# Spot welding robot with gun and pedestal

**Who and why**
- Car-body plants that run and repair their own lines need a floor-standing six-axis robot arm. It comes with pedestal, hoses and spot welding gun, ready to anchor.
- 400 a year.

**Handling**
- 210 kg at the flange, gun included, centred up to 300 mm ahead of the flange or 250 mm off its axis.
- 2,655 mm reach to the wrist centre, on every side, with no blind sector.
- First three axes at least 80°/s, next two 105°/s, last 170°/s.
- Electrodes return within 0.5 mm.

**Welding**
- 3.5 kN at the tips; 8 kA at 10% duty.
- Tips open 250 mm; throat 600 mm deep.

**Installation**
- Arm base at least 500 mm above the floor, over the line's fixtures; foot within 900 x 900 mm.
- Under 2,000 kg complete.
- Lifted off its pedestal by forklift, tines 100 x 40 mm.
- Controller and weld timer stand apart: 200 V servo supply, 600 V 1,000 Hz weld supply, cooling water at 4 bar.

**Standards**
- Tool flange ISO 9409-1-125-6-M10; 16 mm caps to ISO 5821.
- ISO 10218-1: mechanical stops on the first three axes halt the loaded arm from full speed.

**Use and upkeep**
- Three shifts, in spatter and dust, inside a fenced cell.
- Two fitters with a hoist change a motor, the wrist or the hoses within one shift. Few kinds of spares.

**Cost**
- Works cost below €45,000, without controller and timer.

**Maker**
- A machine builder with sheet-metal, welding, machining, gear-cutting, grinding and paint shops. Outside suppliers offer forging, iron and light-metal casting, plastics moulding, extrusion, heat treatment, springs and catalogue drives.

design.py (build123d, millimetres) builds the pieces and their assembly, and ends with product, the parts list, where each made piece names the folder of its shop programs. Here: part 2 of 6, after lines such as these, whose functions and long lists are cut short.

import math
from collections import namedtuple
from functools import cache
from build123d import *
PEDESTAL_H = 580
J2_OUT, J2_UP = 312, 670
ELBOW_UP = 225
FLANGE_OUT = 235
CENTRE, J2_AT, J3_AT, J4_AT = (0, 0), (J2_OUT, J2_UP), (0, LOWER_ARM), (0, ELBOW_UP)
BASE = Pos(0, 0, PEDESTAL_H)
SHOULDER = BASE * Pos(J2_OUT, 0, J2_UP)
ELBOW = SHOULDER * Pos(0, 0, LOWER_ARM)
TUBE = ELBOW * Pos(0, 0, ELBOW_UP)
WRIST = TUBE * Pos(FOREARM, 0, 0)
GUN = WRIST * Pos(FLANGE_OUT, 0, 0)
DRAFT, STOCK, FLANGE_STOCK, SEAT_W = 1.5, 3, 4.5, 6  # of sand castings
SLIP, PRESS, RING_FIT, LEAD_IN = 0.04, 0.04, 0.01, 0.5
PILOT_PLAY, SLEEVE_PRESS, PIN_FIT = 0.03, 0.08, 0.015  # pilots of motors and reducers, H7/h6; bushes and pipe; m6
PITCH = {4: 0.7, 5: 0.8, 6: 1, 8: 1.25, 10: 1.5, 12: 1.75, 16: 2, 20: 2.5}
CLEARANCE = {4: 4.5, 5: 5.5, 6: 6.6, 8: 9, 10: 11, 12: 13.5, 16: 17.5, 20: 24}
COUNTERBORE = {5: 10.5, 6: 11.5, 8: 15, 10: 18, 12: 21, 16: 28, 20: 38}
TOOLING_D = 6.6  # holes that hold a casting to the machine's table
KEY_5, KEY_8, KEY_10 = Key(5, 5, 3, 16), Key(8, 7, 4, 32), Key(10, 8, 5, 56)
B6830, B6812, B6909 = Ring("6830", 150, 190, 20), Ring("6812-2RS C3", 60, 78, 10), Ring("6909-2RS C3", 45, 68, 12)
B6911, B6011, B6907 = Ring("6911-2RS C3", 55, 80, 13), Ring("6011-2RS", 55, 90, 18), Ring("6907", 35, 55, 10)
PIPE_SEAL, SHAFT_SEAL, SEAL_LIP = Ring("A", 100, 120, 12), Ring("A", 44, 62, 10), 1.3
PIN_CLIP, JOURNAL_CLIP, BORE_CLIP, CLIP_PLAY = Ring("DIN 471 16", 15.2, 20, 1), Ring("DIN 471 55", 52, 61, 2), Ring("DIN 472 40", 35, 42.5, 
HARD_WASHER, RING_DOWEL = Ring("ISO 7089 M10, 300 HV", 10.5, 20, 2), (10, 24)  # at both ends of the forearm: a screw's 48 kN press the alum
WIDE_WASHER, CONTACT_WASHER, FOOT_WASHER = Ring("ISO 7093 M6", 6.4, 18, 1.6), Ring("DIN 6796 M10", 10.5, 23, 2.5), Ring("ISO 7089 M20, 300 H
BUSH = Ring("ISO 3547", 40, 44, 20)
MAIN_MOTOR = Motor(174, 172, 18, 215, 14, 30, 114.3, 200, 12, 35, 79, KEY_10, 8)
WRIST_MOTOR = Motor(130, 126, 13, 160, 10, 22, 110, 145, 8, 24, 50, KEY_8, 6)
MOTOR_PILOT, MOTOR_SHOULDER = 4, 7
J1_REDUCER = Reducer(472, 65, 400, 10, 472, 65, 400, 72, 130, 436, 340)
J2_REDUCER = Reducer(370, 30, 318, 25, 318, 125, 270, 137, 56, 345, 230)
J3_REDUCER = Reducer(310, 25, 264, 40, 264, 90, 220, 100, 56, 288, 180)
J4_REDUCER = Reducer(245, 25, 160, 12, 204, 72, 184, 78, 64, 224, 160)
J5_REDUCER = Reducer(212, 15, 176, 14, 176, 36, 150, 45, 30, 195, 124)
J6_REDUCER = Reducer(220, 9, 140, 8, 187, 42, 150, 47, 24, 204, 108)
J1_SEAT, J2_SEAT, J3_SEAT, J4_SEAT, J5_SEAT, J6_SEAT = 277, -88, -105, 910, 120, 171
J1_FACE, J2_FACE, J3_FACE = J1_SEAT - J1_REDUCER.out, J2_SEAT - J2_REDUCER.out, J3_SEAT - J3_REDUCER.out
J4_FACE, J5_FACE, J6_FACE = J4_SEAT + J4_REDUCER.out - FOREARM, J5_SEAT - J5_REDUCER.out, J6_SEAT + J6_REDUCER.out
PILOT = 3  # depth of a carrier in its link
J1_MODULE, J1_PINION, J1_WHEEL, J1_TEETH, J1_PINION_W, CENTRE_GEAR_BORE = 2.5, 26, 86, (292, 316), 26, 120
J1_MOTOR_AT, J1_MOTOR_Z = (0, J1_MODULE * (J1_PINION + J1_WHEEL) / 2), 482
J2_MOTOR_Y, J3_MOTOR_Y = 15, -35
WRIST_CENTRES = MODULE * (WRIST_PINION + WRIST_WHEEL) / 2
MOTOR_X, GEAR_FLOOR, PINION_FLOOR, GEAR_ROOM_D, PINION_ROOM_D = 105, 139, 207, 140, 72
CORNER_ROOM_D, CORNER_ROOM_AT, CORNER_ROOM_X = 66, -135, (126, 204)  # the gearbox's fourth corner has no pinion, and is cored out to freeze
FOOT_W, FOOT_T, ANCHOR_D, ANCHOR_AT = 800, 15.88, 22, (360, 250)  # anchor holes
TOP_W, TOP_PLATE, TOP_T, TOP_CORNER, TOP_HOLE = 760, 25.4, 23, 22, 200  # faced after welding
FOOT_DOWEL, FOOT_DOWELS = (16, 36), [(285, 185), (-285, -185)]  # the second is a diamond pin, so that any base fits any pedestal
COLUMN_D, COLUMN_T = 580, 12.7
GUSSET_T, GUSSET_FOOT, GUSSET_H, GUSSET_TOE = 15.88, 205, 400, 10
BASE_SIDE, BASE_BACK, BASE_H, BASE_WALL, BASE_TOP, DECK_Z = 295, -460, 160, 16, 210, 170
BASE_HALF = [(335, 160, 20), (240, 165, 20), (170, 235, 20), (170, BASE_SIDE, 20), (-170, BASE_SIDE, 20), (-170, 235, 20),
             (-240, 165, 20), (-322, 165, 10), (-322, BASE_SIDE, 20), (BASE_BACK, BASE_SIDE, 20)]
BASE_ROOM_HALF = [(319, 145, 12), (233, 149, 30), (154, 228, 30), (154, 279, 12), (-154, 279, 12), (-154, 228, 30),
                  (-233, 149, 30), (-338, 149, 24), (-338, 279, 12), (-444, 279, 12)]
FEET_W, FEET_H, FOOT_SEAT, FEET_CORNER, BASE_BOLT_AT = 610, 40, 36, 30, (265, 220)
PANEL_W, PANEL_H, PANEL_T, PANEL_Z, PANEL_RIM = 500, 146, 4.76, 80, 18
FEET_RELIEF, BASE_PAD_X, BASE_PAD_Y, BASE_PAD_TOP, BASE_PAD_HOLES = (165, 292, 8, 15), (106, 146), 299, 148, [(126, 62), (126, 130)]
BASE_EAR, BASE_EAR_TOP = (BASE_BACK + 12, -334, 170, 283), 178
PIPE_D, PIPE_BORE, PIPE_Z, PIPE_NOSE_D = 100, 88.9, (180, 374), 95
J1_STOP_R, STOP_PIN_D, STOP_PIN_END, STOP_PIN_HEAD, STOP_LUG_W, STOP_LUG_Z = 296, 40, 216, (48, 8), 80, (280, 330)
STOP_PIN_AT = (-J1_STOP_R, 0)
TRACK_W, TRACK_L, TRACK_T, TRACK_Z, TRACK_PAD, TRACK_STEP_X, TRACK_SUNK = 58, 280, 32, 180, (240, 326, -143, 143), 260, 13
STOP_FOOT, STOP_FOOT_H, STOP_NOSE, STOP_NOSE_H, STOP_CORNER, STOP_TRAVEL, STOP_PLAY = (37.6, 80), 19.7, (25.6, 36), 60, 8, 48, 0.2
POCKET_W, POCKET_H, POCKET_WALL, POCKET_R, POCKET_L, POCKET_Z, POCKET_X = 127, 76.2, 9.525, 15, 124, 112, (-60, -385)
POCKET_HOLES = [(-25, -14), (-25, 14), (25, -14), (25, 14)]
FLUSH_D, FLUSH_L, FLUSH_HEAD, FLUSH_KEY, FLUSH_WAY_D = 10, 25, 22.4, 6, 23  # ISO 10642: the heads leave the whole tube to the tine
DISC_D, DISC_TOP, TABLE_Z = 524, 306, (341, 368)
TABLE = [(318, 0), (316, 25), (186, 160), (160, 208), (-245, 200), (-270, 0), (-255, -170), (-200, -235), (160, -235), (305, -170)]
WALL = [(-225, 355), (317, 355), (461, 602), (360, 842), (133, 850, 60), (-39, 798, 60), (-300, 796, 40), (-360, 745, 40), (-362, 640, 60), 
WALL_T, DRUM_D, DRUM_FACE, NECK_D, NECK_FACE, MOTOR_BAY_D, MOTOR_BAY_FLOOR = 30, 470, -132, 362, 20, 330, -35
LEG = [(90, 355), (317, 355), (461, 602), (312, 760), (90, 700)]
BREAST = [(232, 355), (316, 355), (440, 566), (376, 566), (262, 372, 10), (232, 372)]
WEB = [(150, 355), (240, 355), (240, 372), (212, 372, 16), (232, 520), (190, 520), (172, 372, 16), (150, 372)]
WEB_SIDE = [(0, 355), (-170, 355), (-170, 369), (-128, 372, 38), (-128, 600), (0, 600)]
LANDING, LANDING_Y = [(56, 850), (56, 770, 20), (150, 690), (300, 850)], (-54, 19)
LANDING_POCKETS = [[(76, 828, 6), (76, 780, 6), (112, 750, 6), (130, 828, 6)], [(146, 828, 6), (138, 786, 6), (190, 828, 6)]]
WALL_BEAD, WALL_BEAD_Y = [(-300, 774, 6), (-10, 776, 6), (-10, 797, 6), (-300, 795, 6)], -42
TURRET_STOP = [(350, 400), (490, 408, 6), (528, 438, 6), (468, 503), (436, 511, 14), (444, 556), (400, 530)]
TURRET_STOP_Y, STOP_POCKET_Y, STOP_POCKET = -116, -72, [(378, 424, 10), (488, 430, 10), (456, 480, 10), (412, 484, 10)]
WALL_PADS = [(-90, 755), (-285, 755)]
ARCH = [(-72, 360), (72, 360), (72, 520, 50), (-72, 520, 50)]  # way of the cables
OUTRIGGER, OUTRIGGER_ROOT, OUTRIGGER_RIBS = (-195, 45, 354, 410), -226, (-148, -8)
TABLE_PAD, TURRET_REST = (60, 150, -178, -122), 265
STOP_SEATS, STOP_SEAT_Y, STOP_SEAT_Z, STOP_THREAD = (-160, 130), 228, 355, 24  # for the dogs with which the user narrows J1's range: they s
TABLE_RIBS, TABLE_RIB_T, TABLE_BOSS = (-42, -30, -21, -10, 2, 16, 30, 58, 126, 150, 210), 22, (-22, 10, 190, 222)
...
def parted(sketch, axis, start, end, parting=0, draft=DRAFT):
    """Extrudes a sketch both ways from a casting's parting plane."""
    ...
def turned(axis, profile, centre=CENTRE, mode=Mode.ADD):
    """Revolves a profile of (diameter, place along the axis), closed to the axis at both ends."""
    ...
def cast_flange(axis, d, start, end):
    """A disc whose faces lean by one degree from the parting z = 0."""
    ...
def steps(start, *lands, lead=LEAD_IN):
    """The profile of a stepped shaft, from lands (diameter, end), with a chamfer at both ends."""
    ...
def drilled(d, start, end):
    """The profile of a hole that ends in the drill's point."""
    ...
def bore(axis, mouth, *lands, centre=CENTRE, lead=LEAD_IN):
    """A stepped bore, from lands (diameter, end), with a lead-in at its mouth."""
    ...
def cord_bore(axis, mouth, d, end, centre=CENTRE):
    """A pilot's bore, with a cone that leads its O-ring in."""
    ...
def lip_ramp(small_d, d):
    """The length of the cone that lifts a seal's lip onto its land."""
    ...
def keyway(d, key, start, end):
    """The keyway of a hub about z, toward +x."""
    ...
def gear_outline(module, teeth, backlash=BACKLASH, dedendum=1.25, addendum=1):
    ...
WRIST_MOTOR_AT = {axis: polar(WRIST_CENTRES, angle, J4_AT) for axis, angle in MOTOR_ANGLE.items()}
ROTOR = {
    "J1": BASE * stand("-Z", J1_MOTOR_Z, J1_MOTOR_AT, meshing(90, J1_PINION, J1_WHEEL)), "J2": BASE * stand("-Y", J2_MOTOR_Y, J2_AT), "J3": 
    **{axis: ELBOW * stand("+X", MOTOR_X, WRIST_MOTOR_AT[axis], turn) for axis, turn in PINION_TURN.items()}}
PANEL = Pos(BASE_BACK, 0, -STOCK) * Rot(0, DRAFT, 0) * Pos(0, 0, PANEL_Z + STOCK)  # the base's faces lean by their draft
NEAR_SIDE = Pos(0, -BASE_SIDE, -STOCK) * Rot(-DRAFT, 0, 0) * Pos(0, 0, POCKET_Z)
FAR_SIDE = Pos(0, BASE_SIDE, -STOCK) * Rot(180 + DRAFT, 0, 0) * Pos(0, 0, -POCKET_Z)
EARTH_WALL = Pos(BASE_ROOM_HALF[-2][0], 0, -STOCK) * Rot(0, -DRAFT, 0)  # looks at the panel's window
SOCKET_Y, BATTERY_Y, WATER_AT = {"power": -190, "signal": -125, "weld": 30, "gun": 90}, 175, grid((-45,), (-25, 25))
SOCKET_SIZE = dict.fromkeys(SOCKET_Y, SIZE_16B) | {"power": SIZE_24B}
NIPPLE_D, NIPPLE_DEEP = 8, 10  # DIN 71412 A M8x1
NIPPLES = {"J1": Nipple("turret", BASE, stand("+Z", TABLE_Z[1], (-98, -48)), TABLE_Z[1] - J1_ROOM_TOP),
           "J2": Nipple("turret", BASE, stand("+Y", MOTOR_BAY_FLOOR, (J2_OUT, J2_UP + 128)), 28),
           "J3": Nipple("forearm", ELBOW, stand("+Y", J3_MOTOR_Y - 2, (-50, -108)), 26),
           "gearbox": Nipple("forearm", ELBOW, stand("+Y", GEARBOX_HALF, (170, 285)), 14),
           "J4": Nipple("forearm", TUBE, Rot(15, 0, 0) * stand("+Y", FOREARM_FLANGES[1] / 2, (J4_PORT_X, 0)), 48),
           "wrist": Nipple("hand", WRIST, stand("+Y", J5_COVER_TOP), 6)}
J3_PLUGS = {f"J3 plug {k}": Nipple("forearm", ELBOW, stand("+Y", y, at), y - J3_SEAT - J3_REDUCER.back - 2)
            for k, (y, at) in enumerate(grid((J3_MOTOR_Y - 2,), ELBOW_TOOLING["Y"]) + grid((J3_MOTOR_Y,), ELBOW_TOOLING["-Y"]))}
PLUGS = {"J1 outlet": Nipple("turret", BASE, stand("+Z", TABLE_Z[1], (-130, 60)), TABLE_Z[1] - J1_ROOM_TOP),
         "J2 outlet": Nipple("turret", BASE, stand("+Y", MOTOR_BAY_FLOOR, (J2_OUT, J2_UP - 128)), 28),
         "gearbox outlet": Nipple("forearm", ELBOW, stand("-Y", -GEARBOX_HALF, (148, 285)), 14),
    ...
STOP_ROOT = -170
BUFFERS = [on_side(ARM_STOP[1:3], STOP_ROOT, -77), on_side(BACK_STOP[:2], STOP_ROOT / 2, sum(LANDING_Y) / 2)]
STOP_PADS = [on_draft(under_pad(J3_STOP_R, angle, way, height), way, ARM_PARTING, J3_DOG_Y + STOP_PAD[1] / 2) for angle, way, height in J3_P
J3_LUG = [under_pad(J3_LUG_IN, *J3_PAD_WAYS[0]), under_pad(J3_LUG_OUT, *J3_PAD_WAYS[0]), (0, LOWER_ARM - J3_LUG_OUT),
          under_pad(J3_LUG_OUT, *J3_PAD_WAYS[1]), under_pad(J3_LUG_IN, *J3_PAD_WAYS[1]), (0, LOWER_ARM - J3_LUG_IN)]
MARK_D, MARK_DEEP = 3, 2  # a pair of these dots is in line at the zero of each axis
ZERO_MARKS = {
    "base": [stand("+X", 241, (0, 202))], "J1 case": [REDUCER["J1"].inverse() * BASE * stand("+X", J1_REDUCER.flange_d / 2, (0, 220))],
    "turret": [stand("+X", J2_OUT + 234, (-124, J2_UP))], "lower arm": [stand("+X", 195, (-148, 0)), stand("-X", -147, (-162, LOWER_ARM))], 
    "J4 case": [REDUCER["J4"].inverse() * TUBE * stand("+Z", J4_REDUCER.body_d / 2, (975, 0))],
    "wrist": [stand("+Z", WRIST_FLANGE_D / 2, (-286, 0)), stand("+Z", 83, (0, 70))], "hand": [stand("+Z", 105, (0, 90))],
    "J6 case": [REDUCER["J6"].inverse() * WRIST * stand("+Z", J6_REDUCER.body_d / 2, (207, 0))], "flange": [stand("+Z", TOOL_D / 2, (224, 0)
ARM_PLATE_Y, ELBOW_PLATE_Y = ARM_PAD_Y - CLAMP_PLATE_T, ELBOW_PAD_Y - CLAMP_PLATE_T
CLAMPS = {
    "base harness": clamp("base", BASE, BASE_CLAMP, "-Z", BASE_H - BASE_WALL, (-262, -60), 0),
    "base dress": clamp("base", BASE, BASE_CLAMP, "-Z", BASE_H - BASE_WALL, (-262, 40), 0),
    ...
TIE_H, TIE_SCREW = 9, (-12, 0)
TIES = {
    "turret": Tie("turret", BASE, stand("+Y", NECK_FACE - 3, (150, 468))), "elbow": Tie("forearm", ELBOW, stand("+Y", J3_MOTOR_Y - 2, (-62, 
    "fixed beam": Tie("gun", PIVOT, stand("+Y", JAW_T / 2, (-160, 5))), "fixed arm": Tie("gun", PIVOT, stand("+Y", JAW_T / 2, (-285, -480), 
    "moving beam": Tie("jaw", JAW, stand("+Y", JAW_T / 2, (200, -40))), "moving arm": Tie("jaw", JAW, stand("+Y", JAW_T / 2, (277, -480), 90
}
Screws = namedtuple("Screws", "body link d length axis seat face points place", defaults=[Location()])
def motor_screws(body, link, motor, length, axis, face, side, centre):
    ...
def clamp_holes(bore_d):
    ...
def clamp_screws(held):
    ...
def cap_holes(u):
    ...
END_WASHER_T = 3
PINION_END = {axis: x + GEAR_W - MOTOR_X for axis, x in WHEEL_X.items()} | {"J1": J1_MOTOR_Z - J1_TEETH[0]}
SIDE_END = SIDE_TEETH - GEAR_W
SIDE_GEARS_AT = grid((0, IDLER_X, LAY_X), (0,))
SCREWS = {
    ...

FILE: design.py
    "earth": Screws("base", BASE, 6, 10, "X", -1, 0, [(-205, 60)], EARTH_WALL),
    "weld earth": Screws("base", BASE, 8, 12, "X", -2, 0, [(205, 50)], EARTH_WALL),
    **{f"{side} pockets": Screws("base", BASE, FLUSH_D, FLUSH_L, "Y", -POCKET_WALL, 0, [(x + u, v) for x in POCKET_X for u, v in POCKET_HOLES], place)
       for side, place in (("near", NEAR_SIDE), ("far", FAR_SIDE))},
    "stop track": Screws("base", BASE, 12, 40, "Z", TRACK_Z + TRACK_T - TRACK_SUNK, TRACK_Z, grid((J1_STOP_R - 14, J1_STOP_R + 14), (-126, -102, 102, 126))),
    "J1 carrier": Screws("base", BASE, 16, 60, "Z", DECK_Z, J1_FACE, circle_of(12, J1_REDUCER.carrier_pcd, first=15)),
    "J1 case": Screws("turret", BASE, 12, 60, "Z", J1_SEAT - J1_REDUCER.flange + J1_CASE_SUNK, J1_SEAT, circle_of(24, J1_REDUCER.pcd, first=7.5)),
    "J1 motor": motor_screws("turret", BASE, MAIN_MOTOR, 35, "Z", J1_MOTOR_Z, 1, J1_MOTOR_AT),
    "J1 pinion": Screws("J1 rotor", ROTOR["J1"], 8, 130, "Z", PINION_END["J1"] + END_WASHER_T, MAIN_MOTOR.reach, [CENTRE]),
    "J2 case": Screws("turret", BASE, 12, 50, "Y", J2_SEAT - J2_REDUCER.flange, J2_SEAT, circle_of(16, J2_REDUCER.pcd, J2_AT)),
    "J2 motor": motor_screws("turret", BASE, MAIN_MOTOR, 35, "Y", J2_MOTOR_Y, 1, J2_AT),
    "J2 carrier": Screws("lower arm", SHOULDER, 16, 60, "Y", J2_FACE - HUB_WEB, J2_FACE, circle_of(12, J2_REDUCER.carrier_pcd)),
    "bracket": Screws("turret", BASE, 16, 60, "Y", BRACKET_IN - 34, BRACKET_IN, grid((-160, -105, -45, 10), (BRACKET_Z,))),
    "far trunnion": Screws("turret", BASE, 6, 20, "Y", WALL_OUT + PIN_CAP_T, WALL_OUT, circle_of(4, PIN_PCD, TRUNNION_AT, 45)),
    "near trunnion": Screws("turret", BASE, 6, 20, "Y", BRACKET_OUT - PIN_CAP_T, BRACKET_OUT, circle_of(4, PIN_PCD, TRUNNION_AT, 45)),
    "crank pin": Screws("lower arm", SHOULDER, 6, 20, "Y", LUG_Y[0] - PIN_CAP_T, LUG_Y[0], circle_of(4, PIN_PCD, CRANK_AT, 45)),
    "can": Screws("can", CAN, 10, 45, "X", CAN_FRONT, CAN_MOUTH, circle_of(8, 282, first=22.5)),
    "J3 case": Screws("forearm", ELBOW, 12, 45, "Y", J3_SEAT - J3_REDUCER.flange, J3_SEAT, circle_of(12, J3_REDUCER.pcd)),
    "J3 motor": motor_screws("forearm", ELBOW, MAIN_MOTOR, 35, "Y", J3_MOTOR_Y, 1, CENTRE),
    "J3 carrier": Screws("lower arm", SHOULDER, 16, 70, "Y", J3_FACE - HEAD_WEB, J3_FACE, circle_of(10, J3_REDUCER.carrier_pcd, J3_AT)),
    **{f"stop pad {k}": Screws("lower arm", SHOULDER, 6, 16, "Z", STOP_PLATE_T, 0, STOP_PAD_HOLES, place) for k, place in enumerate(STOP_PADS, 1)},
    **{f"{axis} motor": motor_screws("forearm", ELBOW, WRIST_MOTOR, 25, "X", MOTOR_X, -1, at) for axis, at in WRIST_MOTOR_AT.items()},
    **{f"{axis} pinion": Screws(f"{axis} rotor", ROTOR[axis], 6, length, "Z", PINION_END[axis] + END_WASHER_T, WRIST_MOTOR.reach, [CENTRE])
       for axis, length in (("J4", 60), ("J5", 40), ("J6", 20))},
    "forearm": Screws("forearm", TUBE, 10, 35, "X", FOREARM_SEAT[0] + HARD_WASHER.width, ELBOW_FRONT, circle_of(12, J4_REDUCER.pcd)),
    "J4 case": Screws("forearm", TUBE, 10, 45, "X", J4_SEAT + J4_REDUCER.flange, J4_SEAT, circle_of(12, J4_REDUCER.pcd)),
    "J4 carrier": Screws("wrist", WRIST, 10, 50, "X", WRIST_SEAT[0] + HARD_WASHER.width, J4_FACE, circle_of(12, J4_REDUCER.carrier_pcd, first=15)),  # their friction holds 6900 N m
    "J5 carrier": Screws("wrist", WRIST, 8, 70, "Y", J5_FACE + 55, J5_FACE, circle_of(16, J5_REDUCER.carrier_pcd, first=11.25)),
    "J5 case": Screws("hand", WRIST, 8, 30, "Y", J5_SEAT, J5_SEAT - J5_REDUCER.flange, circle_of(12, J5_REDUCER.pcd, first=15)),
    "J5 cover": Screws("hand", WRIST, 5, 16, "Y", J5_DRUM_Y[1] + 6, J5_DRUM_Y[1], circle_of(6, J5_COVER_PCD)),
    "gear case": Screws("hand", WRIST, 8, 60, "Y", CASE_OUT + 10, CASE_IN, grid((113,), (-51, 51)) + grid((141,), (-47, 47))),
    "case cover": Screws("hand", WRIST, 5, 12, "Y", CASE_OUT - 2.5, CASE_OUT, grid((-20, 37, 94), (-52, 52))),
    "cross gear": Screws("J6 cross shaft", WRIST, 6, 16, "Y", SIDE_END - END_WASHER_T, SIDE_END + 1, SIDE_GEARS_AT[:1]),
    "idler": Screws("hand", WRIST, 6, 16, "Y", SIDE_END - END_WASHER_T, SIDE_END + 1, SIDE_GEARS_AT[1:2]),
    "lay gear": Screws("J6 lay shaft", WRIST, 6, 16, "Y", SIDE_END - END_WASHER_T, SIDE_END + 1, SIDE_GEARS_AT[2:]),
    "J6 case": Screws("hand", WRIST, 8, 25, "X", J6_SEAT + J6_REDUCER.flange, J6_SEAT, circle_of(12, J6_REDUCER.pcd, first=15)),  # two diameters deep in the aluminium
    "J6 carrier": Screws("gun", WRIST, 8, 25, "X", FLANGE_OUT - 9, J6_FACE, circle_of(12, J6_REDUCER.carrier_pcd, first=15)),
    "gun": Screws("gun", GUN, 10, 80, "X", RING_X + PRESSURE_RING_T, 0, circle_of(6, TOOL_PCD, first=30)),
    "near frame": Screws("gun", GUN, 10, 30, "Y", -FRAME_OUT, -FRAME_IN, grid((MOUNT_X + MOUNT_T / 2,), (-47, -13, 13, 47))),
    "far frame": Screws("gun", GUN, 10, 30, "Y", FRAME_OUT, FRAME_IN, grid((MOUNT_X + MOUNT_T / 2,), (-47, -13, 13, 47))),
    "near pivot": Screws("gun", GUN, 12, 35, "Y", -FRAME_OUT, -FRAME_IN - 6, [PIVOT_AT]),
    "far pivot": Screws("gun", GUN, 12, 35, "Y", FRAME_OUT, FRAME_IN + 6, [PIVOT_AT]),
    "near jaw": Screws("gun", GUN, 10, 70, "Y", -FRAME_OUT, -JAW_T / 2, grid((266,), (110, 165))),  # these also bond one side of the secondary to the earthed frame
    "far jaw": Screws("gun", GUN, 10, 70, "Y", FRAME_OUT, JAW_T / 2, grid((266,), (110, 165))),
    "side rib": Screws("gun", GUN, 6, 25, "Y", -FRAME_IN, -FRAME_OUT, circle_of(2, 44, SIDE_RIB_AT, 90)),
    "yoke": Screws("gun", GUN, 12, 80, "Y", 3 - YOKE_W / 2, JAW_T / 2, grid((sum(YOKE_X) / 2,), (200, 228))),
    "actuator": Screws("gun", GUN, 8, 100, "X", YOKE_X[1] - 9, YOKE_X[0], circle_of(4, 78, (0, ROD_Z), 45)),
    "hose grip": Screws("gun", GUN, 6, 85, "Z", GRIP_TOP, 0, grid((-8, 8), [y for y, _ in clamp_holes(SMALL_CLAMP)]), HOSE_GRIP),
    "strap head": Screws("gun", GUN, 6, 12, "Z", ACTUATOR_Z[0] - 1, ACTUATOR_Z[0], [(10, -30)]),
    "strap foot": Screws("gun", GUN, 6, 12, "Z", MOUNT_H / 2 + 1, MOUNT_H / 2, [(MOUNT_X + MOUNT_T / 2, -30)]),
    "fixed cap": Screws("gun", PIVOT, 6, 30, "Y", -18, 0, cap_holes(FIXED_U)),
    "moving cap": Screws("jaw", JAW, 6, 30, "Y", -18, 0, cap_holes(MOVING_U)),
    "transformer": Screws("gun", GUN, 10, 35, "Y", FRAME_IN, FRAME_OUT, grid((510, 600), (150, 240))),
    "busbar head": Screws("gun", GUN, 10, 40, "Y", BUSBAR_Y - CONTACT_WASHER.width, BUSBAR_OUT, grid((412,), (290, 315))),
    "busbar foot": Screws("gun", GUN, 10, 110, "Y", BUSBAR_OUT + CONTACT_WASHER.width, JAW_T / 2, circle_of(2, 26, CONDUCTOR_AT)),
    "shunt head": Screws("gun", GUN, 10, 40, "Z", SHUNT_HEAD[1] + SHUNT_T + CONTACT_WASHER.width, SHUNT_HEAD[1], grid((SHUNT_HEAD[0] + 17,), SHUNT_HOLES)),
    "shunt foot": Screws("jaw", JAW, 10, 40, "Z", POST_FACE - SHUNT_T - CONTACT_WASHER.width, POST_FACE, grid(POST_AT[:1], SHUNT_HOLES)),
    "shunt post": Screws("jaw", JAW, 10, 140, "Y", SHUNT_Y[1] + CONTACT_WASHER.width, JAW_T / 2, circle_of(2, 38, POST_AT)),
    "motor cover": Screws("forearm", ELBOW, 6, 12, "Z", ELBOW_TOP + COVER_T, ELBOW_TOP, grid((114,), (-85, 45, 90))),
    "cover side": Screws("forearm", ELBOW, 6, 12, "Y", COVER_SIDE - COVER_T, COVER_SIDE, [(114, 262)]),
    "saddle": Screws("forearm", ELBOW, 8, 16, "Z", ELBOW_TOP + SADDLE_T, ELBOW_TOP, grid((165, 222), (-92, -18))),
    "foot plate": Screws("lower arm", SHOULDER, 8, 16, "Y", ARM_PLATE_Y, ARM_PAD_Y, [(-12, 222), (105, 226)]),
    "head plate": Screws("lower arm", SHOULDER, 8, 16, "Y", ARM_PLATE_Y, ARM_PAD_Y, [(-32, 710), (68, 735), (68, 778)]),
    "elbow plate": Screws("forearm", ELBOW, 8, 16, "Y", ELBOW_PLATE_Y, ELBOW_PAD_Y, grid((214,), (142, 172))),
    "tool socket": Screws("forearm", ELBOW, 6, 16, "Y", -ELBOW_PAD_Y + 6, -ELBOW_PAD_Y, grid((214,), (142, 172))),
    "rail": Screws("forearm", RETRACTOR, 6, 16, "Z", SHELL_WALL + WIDE_WASHER.width - RAIL_TOP, -RAIL_TOP - SADDLE_T,
                   grid((SADDLE_X[0] - 28 - RETRACTOR_X, SADDLE_X[1] + 28 - RETRACTOR_X), (-11, 11))),
    **{f"slider {k}": Screws("hose slider", RETRACTOR, 6, 40, "Z", 20, 0, grid((15, 45), (40,)), place) for k, place in enumerate(SLIDER_HALVES, 1)},
    **{f"{name} clamp": clamp_screws(held) for name, held in CLAMPS.items()},
    **{f"{name} tie": Screws(tie.body, tie.link, 5, 12, "Z", 3, 0, [TIE_SCREW], tie.place) for name, tie in TIES.items()},
}
CONTACTS = ("busbar head", "busbar foot", "shunt head", "shunt foot", "shunt post")  # their screws have spring washers


def drive_way(screws):
    return 1 if screws.face > screws.seat else -1


def thread_end(screws):
    """Where a tapped hole ends: three pitches and a half past the screw's tip."""
    return screws.seat + drive_way(screws) * (screws.length + 3.5 * PITCH[screws.d])


def rods(screws, d, start, end, frame):
    with BuildPart() as part:
        pad(discs(d, *screws.points), screws.axis, start, end)
    return part.part.moved(frame * screws.place)


def tap(name, through=None, frame=Location()):
    """The tapped holes of a set of screws; frame is their link as the piece sees it."""
    screws = SCREWS[name]
    add(rods(screws, screws.d, screws.face, thread_end(screws) if through is None else through, frame), mode=Mode.SUBTRACT)


def clear(name, sunk=0, frame=Location()):
    """The clearance holes of a set of screws, counterbored where the heads are sunk."""
    screws = SCREWS[name]
    add(rods(screws, CLEARANCE[screws.d], screws.seat, screws.face, frame), mode=Mode.SUBTRACT)
    if sunk:
        add(rods(screws, COUNTERBORE[screws.d], screws.seat, screws.seat - drive_way(screws) * sunk, frame), mode=Mode.SUBTRACT)


def grease_way(name):
    nipple = (NIPPLES | PLUGS)[name]
    with BuildPart(mode=Mode.PRIVATE) as hole:
        pad(discs(NIPPLE_D - 1), "Z", 0, -nipple.way)
        pad(discs(NIPPLE_D), "Z", 0, -min(NIPPLE_DEEP, nipple.way))
    add(hole.part.moved(nipple.place), mode=Mode.SUBTRACT)


def spot_holes(places, d, deep):
    with BuildPart(mode=Mode.PRIVATE) as hole:
        turned("Z", drilled(d, 2, -deep))
    for place in places:
        add(hole.part.moved(place), mode=Mode.SUBTRACT)


def zero_marks(name):
    spot_holes(ZERO_MARKS.get(name, ()), MARK_D, MARK_DEEP)


def seen_from(place, name):
    return place.inverse() * SCREWS[name].link


# ================================================================ pedestal
FOOT_TOOLING = circle_of(4, COLUMN_D - 80, first=45)  # inside the column


def make_pedestal_foot():
    with BuildPart() as part:
        pad(oblong(-FOOT_W / 2, FOOT_W / 2, -FOOT_W / 2, FOOT_W / 2, 4), "Z", 0, FOOT_T)
        cut(discs(ANCHOR_D, *corner_pairs(*ANCHOR_AT)), "Z", 0, FOOT_T)
        cut(discs(TOOLING_D, *FOOT_TOOLING), "Z", 0, FOOT_T)
    return part.part


def make_pedestal_column():
    with BuildPart() as part:
        pad(discs(COLUMN_D), "Z", 0, PEDESTAL_H - TOP_T - FOOT_T)
        cut(discs(COLUMN_D - 2 * COLUMN_T), "Z", 0, PEDESTAL_H)
    return part.part


def make_pedestal_gusset():
    with BuildPart() as part:
        pad(outline([(0, 0), (GUSSET_FOOT, 0), (GUSSET_FOOT, GUSSET_TOE), (GUSSET_TOE, GUSSET_H), (0, GUSSET_H)]), "Y", -GUSSET_T / 2, GUSSET_T / 2)
    return part.part


def make_pedestal_top():
    with BuildPart() as part:
        pad(square(TOP_W, TOP_CORNER), "Z", -TOP_T, 0)
        cut(discs(TOP_HOLE), "Z", -TOP_T, 0)  # vents the column
        cut(discs(FOOT_DOWEL[0], *FOOT_DOWELS), "Z", 0, -TOP_T)
        tap("base", -TOP_T)
    return part.part


# ================================================================ base
BASE_TOOLING, DECK_TOOLING = grid((-268, 268), (-268, 268)), circle_of(4, 240, first=45)

@cache
def base_skin():
    with BuildPart() as part:
        pad(outline(both_sides(BASE_HALF)), "Z", -STOCK, BASE_H, DRAFT)
        fillet(part.edges().group_by(Axis.Z)[-1], 6)
        pad(square(FEET_W, FEET_CORNER), "Z", -STOCK, FEET_H, DRAFT)
        turned("Z", [(540, BASE_H - 4), (490, 185), (476, BASE_TOP + STOCK)])
        pad(oblong(*TRACK_PAD, 8), "Z", BASE_H - 8, TRACK_Z + STOCK, DRAFT)
        back, front, inner, outer = BASE_EAR
        for side in (-1, 1):
            pad(oblong(back, front, side * inner, side * outer, 12), "Z", BASE_H - 1, BASE_EAR_TOP, 15)
            pad(oblong(*BASE_PAD_X, side * (BASE_SIDE - 10), side * (BASE_PAD_Y + STOCK)), "Z", FEET_H - 2, BASE_PAD_TOP, DRAFT)
    return part.part


@cache
def base_core():
    """The room under the deck, the cable tunnel and the window behind the connector panel"""
    with BuildPart() as part:
        pad(outline(both_sides(BASE_ROOM_HALF)), "Z", -STOCK, BASE_H - BASE_WALL, DRAFT)
        fillet(part.edges().group_by(Axis.Z)[-1], 5)
        pad(outline(both_sides(BASE_ROOM_HALF)), "Z", -STOCK, -50, 5)
        turned("Z", [(450, BASE_H - BASE_WALL - 2), (410, DECK_Z - STOCK), (84, DECK_Z - STOCK), (76, BASE_TOP + 50)])
        pad(oblong(PANEL_RIM - PANEL_W / 2, PANEL_W / 2 - PANEL_RIM, PANEL_Z - PANEL_H / 2 + PANEL_RIM, PANEL_Z + PANEL_H / 2 - PANEL_RIM, 8), "X", BASE_BACK - 30, BASE_BACK + 30)
    return part.part


def make_base():
    with BuildPart() as part:
        add(base_skin())
        add(base_core(), mode=Mode.SUBTRACT)
        split(bisect_by=Plane.XY)
        cut(discs(DISC_D), "Z", BASE_TOP, BASE_TOP + STOCK)
        bore("Z", BASE_TOP, (J1_REDUCER.carrier_d, J1_FACE))
        bore("Z", J1_FACE, (PIPE_D - SLEEVE_PRESS, PIPE_Z[0]), (PIPE_BORE, DECK_Z - STOCK))
        cut(oblong(TRACK_STEP_X, FEET_W, -TRACK_L, TRACK_L), "Z", TRACK_Z, TRACK_Z + STOCK)
        half, inner, high, corner = FEET_RELIEF
        for side in (-1, 1):
            cut(oblong(-half, half, side * inner, side * (inner + 60), corner), "Z", 0, high)
            cut(discs(12, *BASE_PAD_HOLES), "Y", side * (BASE_PAD_Y + STOCK), side * (BASE_SIDE - 2 * BASE_WALL))  # M12, for transport brackets
        tap("stop track")
        clear("base")
        cut(discs(COUNTERBORE[20], *SCREWS["base"].points), "Z", FOOT_SEAT, FEET_H + 1)
        cut(discs(FOOT_DOWEL[0] + 2 * PIN_FIT, *FOOT_DOWELS), "Z", 0, FOOT_DOWEL[1] / 2 + 2)
        clear("J1 carrier", STOCK)
        tap("panel")
        for name in ("near pockets", "far pockets", "weld earth"):
            tap(name, BASE_WALL + 2)
        tap("base harness clamp")
        tap("base dress clamp")
        tap("earth")
        cut(discs(TOOLING_D, *BASE_TOOLING, *DECK_TOOLING), "Z", 0, BASE_TOP)
        zero_marks("base")
    return part.part


def make_fork_pocket():
    with BuildPart() as part:
        pad(oblong(-POCKET_W, 0, -POCKET_H / 2, POCKET_H / 2, POCKET_R), "X", -POCKET_L / 2, POCKET_L / 2)
        cut(oblong(POCKET_WALL - POCKET_W, -POCKET_WALL, POCKET_WALL - POCKET_H / 2, POCKET_H / 2 - POCKET_WALL, POCKET_R - POCKET_WALL), "X", -POCKET_L, POCKET_L)
        for at in POCKET_HOLES:
            bore("Y", -POCKET_WALL - 1, (CLEARANCE[FLUSH_D], 0), centre=at, lead=(FLUSH_HEAD - CLEARANCE[FLUSH_D]) / 2 + 1)
        cut(discs(FLUSH_WAY_D, *POCKET_HOLES), "Y", -POCKET_W, -POCKET_W / 2)  # for screw and driver
    return part.part


def stop_way(size):
    """The room that the slider's foot or nose sweeps."""
    width, length = size
    return centred(width + 2 * STOP_PLAY, length + 2 * STOP_TRAVEL, STOP_CORNER, (J1_STOP_R, 0))


def make_stop_track():
    with BuildPart() as part:
        pad(centred(TRACK_W, TRACK_L, 6, (J1_STOP_R, 0)) - stop_way(STOP_NOSE), "Z", TRACK_Z, TRACK_Z + TRACK_T)
        cut(stop_way(STOP_FOOT), "Z", TRACK_Z, TRACK_Z + STOP_FOOT_H + 2 * STOP_PLAY)
        clear("stop track", TRACK_SUNK)
    return part.part


def make_stop_slider():
    with BuildPart() as part:
        pad(centred(*STOP_FOOT, STOP_CORNER), "Z", 0, STOP_FOOT_H)
        pad(centred(*STOP_NOSE, STOP_CORNER), "Z", 0, STOP_NOSE_H)
    return part.part


def make_stop_pin():
    (low, high), (head_d, head), free_d = STOP_LUG_Z, STOP_PIN_HEAD, STOP_PIN_D - 0.4
    with BuildPart() as part:
        turned("Z", [(free_d - 3, STOP_PIN_END), (free_d, STOP_PIN_END + 1.5), (free_d, low - 4), (STOP_PIN_D + PRESS, low - 1), (STOP_PIN_D + PRESS, high),
                     (head_d, high), (head_d, high + head - 1), (head_d - 2, high + head)])
    return part.part


def make_connector_panel():
    with BuildPart() as part:
        pad(oblong(-PANEL_W / 2, PANEL_W / 2, -PANEL_H / 2, PANEL_H / 2, 6), "X", -PANEL_T, 0)
        for name, y in SOCKET_Y.items():
            cut(centred(*SOCKET_SIZE[name].cutout, 2, (y, 0)), "X", -PANEL_T, 0)
        cut(oblong(BATTERY_Y - 39, BATTERY_Y + 39, -39, 39, 8), "X", -PANEL_T, 0)
        cut(discs(20.5, *WATER_AT), "X", -PANEL_T, 0)
        clear("panel", frame=PANEL.inverse())
        tap("sockets", 0, PANEL.inverse())
        tap("battery", 0, PANEL.inverse())
    return part.part


def make_cable_pipe():
    with BuildPart() as part:
        turned("Z", [(PIPE_D - 2, PIPE_Z[0]), (PIPE_D, PIPE_Z[0] + 1), (PIPE_D, PIPE_Z[1] - lip_ramp(PIPE_NOSE_D, PIPE_D)), (PIPE_NOSE_D, PIPE_Z[1])])
        bore("Z", PIPE_Z[1], (PIPE_BORE, PIPE_Z[0]), lead=2)
    return part.part


# ================================================================ turret
TURRET_TOOLING = {"Z": [(-225, 180), (-245, 120), (-232, -160), (170, -212)], "Y": [(-200, 470), (-200, 755), (30, 770), (150, 425), (60, 600), (440, 448)]}
STOP_HOLES = [(x + u, STOP_SEAT_Z) for x in STOP_SEATS for u in (-25, 0, 25)]
TURRET_PORTS = ("J1", "J1 outlet", "J2", "J2 outlet")


@cache
def turret_skin():
    with BuildPart() as webs:
        pad(outline(BREAST) + outline(WEB), "Y", -5, WEB_SIDE[1][0], 1)
        pad(outline(WEB_SIDE), "X", 0, 500, mode=Mode.INTERSECT)
    with BuildPart() as part:
        for angle in TABLE_RIBS:
            pad(slots(200, TABLE_RIB_T, polar(270, angle), turn=angle), "Z", J1_SEAT + 6, TABLE_Z[0] + 8)
        turned("Z", [(DISC_D - 2, J1_SEAT + 6), (DISC_D + 170, TABLE_Z[0] + 8)], mode=Mode.INTERSECT)
        parted(oblong(-300, 350, *TABLE_Z), "Y", -260, 260, draft=1)
        pad(outline(TABLE), "Z", J1_SEAT, J2_UP, mode=Mode.INTERSECT)
        pad(outline(WALL) - outline(ARCH), "Y", 0, -WALL_T, DRAFT)
        turned("Z", [(40, J1_SEAT - STOCK - 1), (DISC_D, J1_SEAT - STOCK), (DISC_D, DISC_TOP), (DISC_D - 44, 322), (380, TABLE_Z[0] + 8)])
        pad(outline(LEG), "Y", 0, NECK_FACE - 3, DRAFT)
        add(webs.part)
        pad(outline(WALL_BEAD), "Y", -10, WALL_BEAD_Y, DRAFT)
        parted(outline(LANDING), "Y", *LANDING_Y)
        for corners in LANDING_POCKETS:
            cut(outline(corners), "Y", LANDING_Y[1], 1, 8)
        pad(oblong(-J1_STOP_R - STOP_LUG_W / 2, -210, -STOP_LUG_W / 2, STOP_LUG_W / 2, 30), "Z", STOP_LUG_Z[0], STOP_LUG_Z[1] + STOCK)
        pad(outline(TURRET_STOP), "Y", 0, TURRET_STOP_Y, DRAFT)
        turned("Y", [(NECK_D - 2, NECK_FACE), (NECK_D, 0), (NECK_D + 6, -42), (DRUM_D, -92), (DRUM_D - 3, DRUM_FACE - STOCK)], J2_AT)
        for x in (112, 219):  # ribs
            pad(outline([(0, 355), (74, 355), (20, 470), (0, 470)]), "X", x - 8, x + 8)
        pad(oblong(*OUTRIGGER, 14), "Y", OUTRIGGER_ROOT, BRACKET_IN - STOCK, 1)
        for x in OUTRIGGER_RIBS:
            pad(oblong(x - 13, x + 13, 356, 407, 5), "Y", -10, OUTRIGGER_ROOT - 10)
        pad(discs(110, TRUNNION_AT), "Y", 0, WALL_IN - STOCK, DRAFT)
        pad(discs(100, TRUNNION_AT), "Y", 0, WALL_OUT + STOCK, 5)
        pad(slots(108, 46, *WALL_PADS), "Y", 0, WALL_OUT + STOCK, 5)
        pad(discs(STAND_D, J1_MOTOR_AT), "Z", TABLE_Z[0] + 5, J1_MOTOR_Z)
        pad(square(MAIN_MOTOR.square, 10, J1_MOTOR_AT), "Z", J1_MOTOR_Z - 20, J1_MOTOR_Z + STOCK)
        for half, low, high in ((75, J1_MOTOR_Z - 20, J1_MOTOR_Z - 4), (110, J1_SEAT + 3, DISC_TOP + 12)):  # rests for the mill's table
            pad(oblong(-half, half, J1_MOTOR_AT[1], TURRET_REST, 6), "Z", low, high)
        pad(discs(138), "Z", TABLE_Z[0], TABLE_Z[1] + STOCK)
        pad(oblong(*TABLE_PAD, 8), "Z", TABLE_Z[0] + 8, TABLE_Z[1])
        for x in STOP_SEATS:
            pad(centred(80, 32, 3, (x, STOP_SEAT_Z)), "Y", 185, STOP_SEAT_Y)
        pad(oblong(*TABLE_BOSS, 3), "Z", TABLE_Z[0], TABLE_Z[1] + 12)
        pad(discs(26, *(tuple(port.place.position)[:2] for port in (NIPPLES["J1"], PLUGS["J1 outlet"]))), "Z", TABLE_Z[0] + 8, TABLE_Z[1])
    return part.part


@cache
def turret_gear_core():
    """The room of the centre gear and the bore of the motor's stand"""
    with BuildPart() as part:
        turned("Z", steps(J1_SEAT - 30, (J1_REDUCER.spigot_d - 2 * STOCK, J1_SEAT + 30), (J1_ROOM_D, J1_ROOM_TOP), (B6830.outer - 2 * STOCK, J1_ROOM_TOP + B6830.width - STOCK),
                          (170, SEAL_Z - 2), (108, TABLE_Z[1] + 60), lead=0))
        seat_d, top = B6911.outer - 2 * STOCK, PINION_BEARING_Z + B6911.width
        turned("Z", [(STAND_BORE, J1_SEAT - 30), (STAND_BORE, PINION_BEARING_Z - 2), (seat_d, PINION_BEARING_Z - 2), (seat_d, top - 3), (STAND_BORE, top + 9), (STAND_BORE, J1_MOTOR_Z + 30)], J1_MOTOR_AT)
    return part.part


@cache
def turret_drum_core():
    """The reducer's pocket and the motor's bay, which leaves a square seat."""
    with BuildPart() as part:
        pad(discs(MOTOR_BAY_D, J2_AT) - square(MAIN_MOTOR.square + 10, 12, J2_AT), "Y", MOTOR_BAY_FLOOR, J2_MOTOR_Y + STOCK)
        turned("Y", steps(NECK_FACE + 20, (MOTOR_BAY_D, J2_MOTOR_Y + STOCK), (100, J2_SEAT + J2_REDUCER.back + 3), (J2_REDUCER.spigot_d - 2 * STOCK, J2_SEAT - STOCK),
                          (J2_REDUCER.flange_d + 40, DRUM_FACE - 20), lead=0), J2_AT)
    return part.part


@cache
def turret_stop_core():
    with BuildPart() as part:  # hollows the stop from behind
        pad(outline(STOP_POCKET), "Y", 60, STOP_POCKET_Y, DRAFT)
    return part.part


def make_turret():
    with BuildPart() as part:
        add(turret_skin())
        for core in (turret_gear_core(), turret_drum_core(), turret_stop_core()):
            add(core, mode=Mode.SUBTRACT)
        split(bisect_by=Plane.XY.offset(J1_SEAT))
        cord_bore("Z", J1_SEAT, J1_REDUCER.spigot_d, J1_SEAT + J1_REDUCER.back + 1)
        bore("Z", J1_ROOM_TOP, (B6830.outer, J1_ROOM_TOP + B6830.width))
        bore("Z", SEAL_Z - 2, (PIPE_SEAL.outer, SEAL_Z + PIPE_SEAL.width))
        cut(square(MAIN_MOTOR.square + 2, 1, J1_MOTOR_AT), "Z", J1_MOTOR_Z, J1_MOTOR_Z + STOCK)
        bore("Z", J1_MOTOR_Z, (MAIN_MOTOR.pilot, J1_MOTOR_Z - MOTOR_PILOT - 1), centre=J1_MOTOR_AT)
        cut(discs(B6911.outer, J1_MOTOR_AT), "Z", J1_ROOM_TOP, J1_MOTOR_Z)
        bore("Z", STOP_LUG_Z[0], (STOP_PIN_D, STOP_LUG_Z[1]), (STOP_PIN_HEAD[0] + 2, STOP_LUG_Z[1] + STOCK), centre=STOP_PIN_AT)
        cut(discs(DRUM_D + 2, J2_AT), "Y", DRUM_FACE, DRUM_FACE - STOCK)
        cut(discs(J2_REDUCER.flange_d + 10, J2_AT), "Y", J2_SEAT, J2_SEAT - STOCK)
        cord_bore("Y", J2_SEAT, J2_REDUCER.spigot_d, J2_SEAT + J2_REDUCER.back + 1, J2_AT)
        cut(discs(MOTOR_BAY_D - 20, J2_AT), "Y", J2_MOTOR_Y, J2_MOTOR_Y + STOCK)
        bore("Y", J2_MOTOR_Y, (MAIN_MOTOR.pilot, J2_MOTOR_Y - MOTOR_PILOT - 1), centre=J2_AT)
        cut(oblong(-380, 0, 600, 820), "Y", WALL_OUT, WALL_OUT + STOCK)
        cut(discs(120, TRUNNION_AT), "Y", WALL_IN, WALL_IN - STOCK)
        cut(oblong(-220, 70, 330, 430), "Y", BRACKET_IN, BRACKET_IN - STOCK)
        bore("Y", WALL_OUT, (BUSH.bore, WALL_IN), centre=TRUNNION_AT)
        for name in TURRET_PORTS:
            grease_way(name)
        cut(discs(BRACKET_DOWEL[0], *BRACKET_DOWELS), "Y", BRACKET_IN, BRACKET_IN + BRACKET_DOWEL[1] / 2 + 2)
        tap("J1 motor", J1_MOTOR_Z - 20)
        for name in ("J1 case", "J2 case", "J2 motor", "bracket", "far trunnion", "table clamp", "wall front clamp", "wall rear clamp", "turret tie"):
            tap(name)
        cut(discs(TOOLING_D, *TURRET_TOOLING["Z"]), "Z", J1_SEAT, TABLE_Z[1])
        cut(discs(TOOLING_D, *TURRET_TOOLING["Y"]), "Y", TURRET_STOP_Y, NECK_FACE)
        cut(discs(12, *STOP_HOLES), "Y", STOP_SEAT_Y, STOP_SEAT_Y - STOP_THREAD)  # M12
        zero_marks("turret")
    return part.part


def make_centre_gear():
    with BuildPart() as part:
        pad(gear_outline(J1_MODULE, J1_WHEEL), "Z", *J1_TEETH)
        turned("Z", steps(J1_TEETH[0], (162, J1_ROOM_TOP), (B6830.bore + RING_FIT, J1_ROOM_TOP + B6830.width)))
        bore("Z", J1_TEETH[0], (CENTRE_GEAR_BORE, J1_ROOM_TOP + B6830.width))
        keyway(CENTRE_GEAR_BORE, KEY_8, J1_TEETH[0], J1_ROOM_TOP + B6830.width)
    return part.part


def pinion(motor, module, teeth, hub_d, width, end, seat=()):
    with BuildPart() as part:
        pad(gear_outline(module, teeth), "Z", end - width, end)
        turned("Z", steps(MOTOR_SHOULDER, *seat, (hub_d, end)))
        bore("Z", MOTOR_SHOULDER, (motor.shaft, end))
        keyway(motor.shaft, motor.key, 0, end)
    return part.part


PINION_BEARING = J1_MOTOR_Z - PINION_BEARING_Z - B6911.width


def make_j1_pinion():
    """Its own bearing, close above the teeth, keeps their force off the motor's shaft."""
    shoulder, groove = PINION_BEARING + B6911.width, PINION_BEARING - JOURNAL_CLIP.width - CLIP_PLAY
    seat = [(53, groove - 5), (B6911.bore + RING_FIT, groove), (JOURNAL_CLIP.bore, PINION_BEARING), (B6911.bore + RING_FIT, shoulder)]
    return pinion(MAIN_MOTOR, J1_MODULE, J1_PINION, PINION_COLLAR_D, J1_PINION_W, PINION_END["J1"], seat)


# ================================================================ balancer
def make_balancer_bracket():
    with BuildPart() as part:
        pad(outline(BRACKET), "Y", BRACKET_IN, BRACKET_OUT)
        bore("Y", BRACKET_OUT, (BUSH.bore, BRACKET_IN), centre=TRUNNION_AT)
        clear("bracket", 20)
        cut(discs(BRACKET_DOWEL[0] + 2 * PIN_FIT, *BRACKET_DOWELS), "Y", BRACKET_IN, BRACKET_IN - BRACKET_DOWEL[1] / 2 - 2)  # blind, so the dowels are shut in
        tap("near trunnion")
        tap("bracket clamp")
        cut(discs(TOOLING_D, *BRACKET_TOOLING), "Y", BRACKET_IN, BRACKET_OUT)
    return part.part


BRACKET_TOOLING = [(-235, 620), (-185, 455), (-60, 560), (100, 490)]


@cache
def can_skin():
    with BuildPart() as part:
        turned("X", [(CAN_D - 14, CAN_BACK), (CAN_D + 4, CAN_BACK + 8), (CAN_D + 4, CAN_BACK + 24), (CAN_D, CAN_BACK + 28), (CAN_D, CAN_COLLAR - 4), (COLLAR_D - 1, CAN_COLLAR + 4)])
        cast_flange("X", CAN_D - 16, CAN_BACK - 5, CAN_BACK + 12)
        cast_flange("X", COLLAR_D, CAN_COLLAR, CAN_MOUTH + FLANGE_STOCK)
        turned("Y", [(86, 2 - CAN_BOSS), (110, -120), (110, 120), (86, CAN_BOSS - 2)])
        cast_flange("Y", 84, -CAN_BOSS - STOCK, CAN_BOSS + STOCK)
    return part.part


@cache
def can_core():
    with BuildPart() as part:  # the rear print leaves the vent
        turned("X", [(20, CAN_BACK - 66), (44, CAN_BACK - 60), (44, CAN_BACK + 6), (CAN_BORE - 20, CAN_BACK + 14), (CAN_BORE, CAN_BACK + 24), (CAN_BORE, CAN_MOUTH - 24),
                     (CAN_BORE - 2 * STOCK, CAN_MOUTH - 14), (CAN_BORE - 2 * STOCK, CAN_MOUTH + 80), (20, CAN_MOUTH + 130)])
    return part.part


def make_balancer_can():
    with BuildPart() as part:
        add(can_skin())
        add(can_core(), mode=Mode.SUBTRACT)
        split(bisect_by=Plane.YZ.offset(CAN_MOUTH), keep=Keep.BOTTOM)
        bore("X", CAN_MOUTH, (CAN_BORE - 2, CAN_MOUTH - 24))
        for side in (-1, 1):
            cut(discs(120), "Y", side * CAN_BOSS, side * (CAN_BOSS + 10))
            cut(discs(BUSH.outer), "Y", side * CAN_BOSS, side * (CAN_BOSS - BUSH.width))
        tap("can")
    return part.part


def make_balancer_cover():
    """The springs' front seat, with the rod's guide tube."""
    with BuildPart() as part:
        turned("X", steps(CAN_FRONT, (COLLAR_D, CAN_MOUTH), (CAN_BORE - 2 - PILOT_PLAY - SLIP, SPRING_SEAT), (SPRING_SPIGOT, SPRING_SEAT - 10), (GUIDE_D, GUIDE_END), lead=1))
        bore("X", CAN_FRONT, (BUSH.outer, GUIDE_END))
        clear("can")
    return part.part


SPRING_SEAT = CAN_MOUTH - 5


def make_balancer_rod():
    with BuildPart() as part:  # M30x2 at both ends; piston and eye are tightened on its shoulders with strong thread locker
        turned("X", steps(PISTON_X[0], (ROD_THREAD, PISTON_X[1] - 4), (ROD_THREAD - 3, PISTON_X[1]), (BUSH.bore - SLIP, EYE_X - EYE_NECK), (ROD_THREAD - 3, EYE_X - EYE_NECK + 4),
                          (ROD_THREAD, EYE_X - 30), lead=1.5))
    return part.part


def make_balancer_piston():
    with BuildPart() as part:
        turned("X", steps(PISTON_X[0], (GUIDE_D, PISTON_X[1] - PISTON_T), (PISTON_D, PISTON_X[1]), (SPRING_SPIGOT, PISTON_X[1] + 10), lead=1))
        bore("X", PISTON_X[1] + 10, (BUSH.bore, PISTON_X[1]), (ROD_THREAD, PISTON_X[0]))
    return part.part


def make_rod_eye():
    with BuildPart() as part:  # a rod end with a lined bore, M30x2; unpinned, its neck rests on the cover and keeps the springs in
        pad(discs(EYE_D), "Y", -EYE_W / 2, EYE_W / 2)
        turned("X", steps(-EYE_NECK, (EYE_W - 0.4, 0)))
        cut(discs(BUSH.bore), "Y", -EYE_W, EYE_W)
        cut(discs(ROD_THREAD), "X", -EYE_NECK, -25)
    return part.part


def coil(spring, length):
    with BuildPart() as part:
        pad(discs(spring.outer) - discs(spring.outer - 2 * spring.wire), "Z", 0, length)
    return part.part


def make_outer_spring():
    return coil(OUTER_SPRING, SPRING_L)


def make_middle_spring():
    return coil(MIDDLE_SPRING, SPRING_L)


def make_inner_spring():
    return coil(INNER_SPRING, SPRING_L)


PIN_HOLES = circle_of(4, PIN_PCD, first=45)


def capped_pin(length):
    with BuildPart() as part:
        turned("Z", steps(-PIN_CAP_T, (PIN_CAP_D, 0), (BUSH.bore - SLIP, length), lead=1))
        cut(discs(CLEARANCE[6], *PIN_HOLES), "Z", -PIN_CAP_T, 0)
    return part.part


def make_trunnion():
    return capped_pin(TRUNNION_L)


def make_crank_pin():
    return capped_pin(CRANK_PIN_L)


# ================================================================ lower arm
ARM_THREADS = ("crank pin", "foot plate", "head plate", "stop pad 1", "stop pad 2")
ARM_TOOLING = circle_of(4, 136, first=45) + circle_of(4, 110, J3_AT, 45)


def arm_section(z, back, front, outer, inner, wall=0):
    """Front and back lean away from the parting; the four edges are rounded."""
    back, front, outer, inner = back + wall, front - wall, outer + wall, inner - wall
    out_lean, in_lean = (abs(y - ARM_PARTING) * math.tan(math.radians(2)) for y in (outer, inner))
    return across("Z", z) * outline([(front, ARM_PARTING), (front - in_lean, inner, ARM_EDGE), (back + in_lean, inner, ARM_EDGE), (back, ARM_PARTING),
                                     (back + out_lean, outer, ARM_EDGE), (front - out_lean, outer, ARM_EDGE)])


@cache
def lower_arm_skin():
    with BuildPart() as part:
        loft([arm_section(*row).face() for row in ARM_ROWS], ruled=True)
        for d, (outer, inner), centre in ((HUB_D, HUB_Y, CENTRE), (HEAD_D, HEAD_Y, J3_AT)):
            turned("Y", [(d - 24, outer), (d - 5, outer + 10), (d, ARM_PARTING), (d - 5, inner)], centre)
        parted(outline(LUG), "Y", LUG_Y[0] + 4, LUG_Y[1], ARM_PARTING)
        pad(discs(PIN_CAP_D + 6, CRANK_AT), "Y", LUG_Y[0] + 6, LUG_Y[0] - STOCK, 5)
        pad(outline(ARM_STOP), "Y", STOP_ROOT, ARM_STOP_Y, DRAFT)
        pad(outline(BACK_STOP), "Y", STOP_ROOT / 2, LANDING_Y[1], DRAFT)
        pad(outline(J3_LUG), "Y", ARM_PARTING, J3_LUG_Y, DRAFT)
        pad(slots(60, 24, *ARM_BOSSES, turn=90), "Y", -296, ARM_PAD_Y, 5)
        parted(oblong(-24, 24, -HUB_D / 2 - 1, 10 - HUB_D / 2), "Y", ARM_PARTING - 30, ARM_PARTING + 5, ARM_PARTING, 1)  # pad of the ingate
        for name in ("foot plate", "head plate"):
            pad(discs(30, *SCREWS[name].points), "Y", -292, ARM_PAD_Y, 5)
        cut(discs(HUB_DISH), "Y", HUB_Y[0], J2_FACE - HUB_WEB - 2, 8)
        cut(discs(HEAD_DISH, J3_AT), "Y", HEAD_Y[0] - 6, J3_FACE - HEAD_WEB - 2, 8)
        cut(discs(J2_REDUCER.body_d + 16), "Y", HUB_Y[1], J2_FACE + PILOT, 2)
        cut(discs(J3_REDUCER.body_d + 10, J3_AT), "Y", HEAD_Y[1], J3_FACE + PILOT, 2)
        cut(discs(190), "Y", J2_FACE + PILOT, J2_FACE - 4, 20)
        cut(discs(144, J3_AT), "Y", J3_FACE + PILOT, J3_FACE - 20, 20)
    return part.part


@cache
def lower_arm_core():
    """The hollow that the harness runs in; its prints leave the two windows."""
    rows = [(ARM_ROOM_Z[0], -92, 169, *ARM_ROWS[1][3:]), *[(z + ARM_WALL, *sides) for z, *sides in ARM_ROWS[1:3]], *ARM_ROWS[3:5],
            *[(z - ARM_WALL / 2, *sides) for z, *sides in ARM_ROWS[5:7]], (ARM_ROOM_Z[1], -131, 144, -290, -195)]
    with BuildPart() as part:
        loft([arm_section(*row, ARM_WALL).face() for row in rows], ruled=True)
        cut(discs(J2_REDUCER.body_d + 44) + discs(J3_REDUCER.body_d + 36, J3_AT), "Y", -320, -100)
        pad(slots(*ARM_WINDOW, *ARM_WINDOWS, turn=90), "Y", -280, -350, 3)
    return part.part


@cache
def clevis_core():
    """The gap for the balancer's rod eye."""
    with BuildPart() as part:
        pad(oblong(-320, -160, -150, 150) - discs(CLEVIS_FLOOR_D) + discs(EYE_D + 12, CRANK_AT), "Y", BALANCER_Y - LUG_GAP / 2, BALANCER_Y + LUG_GAP / 2)
    return part.part


def make_lower_arm():
    with BuildPart() as part:
        add(lower_arm_skin())
        add(lower_arm_core(), mode=Mode.SUBTRACT)
        add(clevis_core(), mode=Mode.SUBTRACT)
        bore("Y", J2_FACE + PILOT, (J2_REDUCER.carrier_d, J2_FACE))
        bore("Y", J3_FACE + PILOT, (J3_REDUCER.carrier_d, J3_FACE), centre=J3_AT)
        cut(discs(PIN_CAP_D + 8, CRANK_AT), "Y", LUG_Y[0], HUB_Y[0])
        cut(discs(BUSH.bore, CRANK_AT), "Y", *LUG_Y)
        clear("J2 carrier", 3)
        clear("J3 carrier", 3)
        for name in ARM_THREADS:
            tap(name)
        cut(discs(TOOLING_D, *ARM_TOOLING), "Y", *HUB_Y)
        spot_holes(BUFFERS, BUFFER_STUD[0], BUFFER_STUD[1] + 5)
        zero_marks("lower arm")
    return part.part

# ================================================================ elbow
ELBOW_PORTS = ("J3", "gearbox", "gearbox outlet", *J3_PLUGS)
SIDE_PADS = grid((165,), (-52, 60))
SIDE_HOLES = [(x + u, z) for x, z in SIDE_PADS for u in (-35, 35)]


@cache
def elbow_skin():
    wall_x = ELBOW_FRONT - 4 - ELBOW_WALL
    with BuildPart() as part:
        parted(oblong(MOTOR_X - STOCK - 2, 132, GEARBOX_FOOT, ELBOW_TOP + STOCK + 2), "Y", -ELBOW_SIDE, ELBOW_SIDE, draft=1)  # motor plate
        cut(outline([(ELBOW_SIDE, ELBOW_TOP - PLATE_CORNER), (ELBOW_SIDE, ELBOW_TOP + PLATE_CORNER), (ELBOW_SIDE - 2 * PLATE_CORNER, ELBOW_TOP + PLATE_CORNER)]), "X", 0, ELBOW_FRONT)
        pad(discs(PINION_BULGE_D, WRIST_MOTOR_AT["J5"]), "X", 125, 160)
        parted(oblong(wall_x, ELBOW_FRONT - 2, ELBOW_FOOT, ELBOW_UP), "Y", 2 - ELBOW_SIDE, ELBOW_SIDE - 2, draft=1)  # front wall
        pad(oblong(-GEARBOX_HALF, GEARBOX_HALF, GEARBOX_FOOT + 18, ELBOW_UP + GEARBOX_HALF, 46), "X", 125, 222)  # gearbox
        turned("X", [(250, 208), (262, 214), (262, ELBOW_FRONT + STOCK)], J4_AT)
        pad(oblong(125, ELBOW_FRONT + STOCK, -105, -5), "Z", 310, ELBOW_TOP + STOCK)  # seat of the retractor's saddle
        pad(square(MAIN_MOTOR.square + 4, 10), "Y", J3_MOTOR_Y - 5, J3_MOTOR_Y + STOCK)
        turned("Y", [(ELBOW_DRUM_D, J3_MOTOR_Y - 2), (ELBOW_DRUM_D, -125), (ELBOW_DRUM_D - 8, -130), (ELBOW_DRUM_D - 10, ELBOW_DRUM_FACE)])
        pad(outline([(80, ELBOW_FOOT + 1), (225, ELBOW_FOOT + 1), (225, 215), (110, 215)]), "Y", 5 - ELBOW_SIDE, ELBOW_WALL + 5 - ELBOW_SIDE)
        pad(outline([(60, ELBOW_FOOT + 1), (225, ELBOW_FOOT + 1), (225, 215), (110, 215), (110, -60, 90)]), "Y", ELBOW_SIDE - 5, ELBOW_SIDE - 5 - ELBOW_WALL)
        pad(oblong(80, 225, ELBOW_FOOT + 4, ELBOW_FOOT + 16), "Y", 10 - ELBOW_SIDE, J3_MOTOR_Y - 5)
        pad(oblong(160, 225, -20, 0), "Y", 10 - ELBOW_SIDE, J3_MOTOR_Y - 5)
        pad(discs(20, *SCREWS["cover side"].points), "Y", 4 - ELBOW_SIDE, COVER_SIDE, 5)
        pad(slots(96, 26, *SIDE_PADS), "Y", ELBOW_SIDE - 6, -ELBOW_PAD_Y, 5)
        for angles in J3_DOGS:
            pad(sector(J3_DOG_R, angles), "Y", ELBOW_WALL + 4 - ELBOW_SIDE, J3_DOG_Y)
        for side in (-1, 1):
            pad(slots(60, 28, (214, 157), turn=90), "Y", side * (ELBOW_SIDE - 10), -side * ELBOW_PAD_Y, 5)
    return part.part


@cache
def elbow_gear_core():
    with BuildPart() as part:
        pad(discs(GEAR_ROOM_D - 2 * STOCK, J4_AT), "X", GEAR_FLOOR, ELBOW_FRONT + 30)
        pad(discs(PINION_ROOM_D + 2, *WRIST_MOTOR_AT.values()), "X", MOTOR_X - 30, PINION_FLOOR + 1)
        pad(discs(CORNER_ROOM_D, polar(WRIST_CENTRES, CORNER_ROOM_AT, J4_AT)), "X", *CORNER_ROOM_X)
    return part.part


@cache
def elbow_drum_core():
    with BuildPart() as part:
        turned("Y", steps(J3_MOTOR_Y + 30, (100, J3_SEAT + J3_REDUCER.back + 3), (J3_REDUCER.spigot_d - 2 * STOCK, J3_SEAT - STOCK), (J3_REDUCER.flange_d - 2, J3_DOG_Y - 20), lead=0))
        pad(discs(ELBOW_WINDOW_D, ELBOW_WINDOW), "X", 205, ELBOW_FRONT + 12)
    return part.part
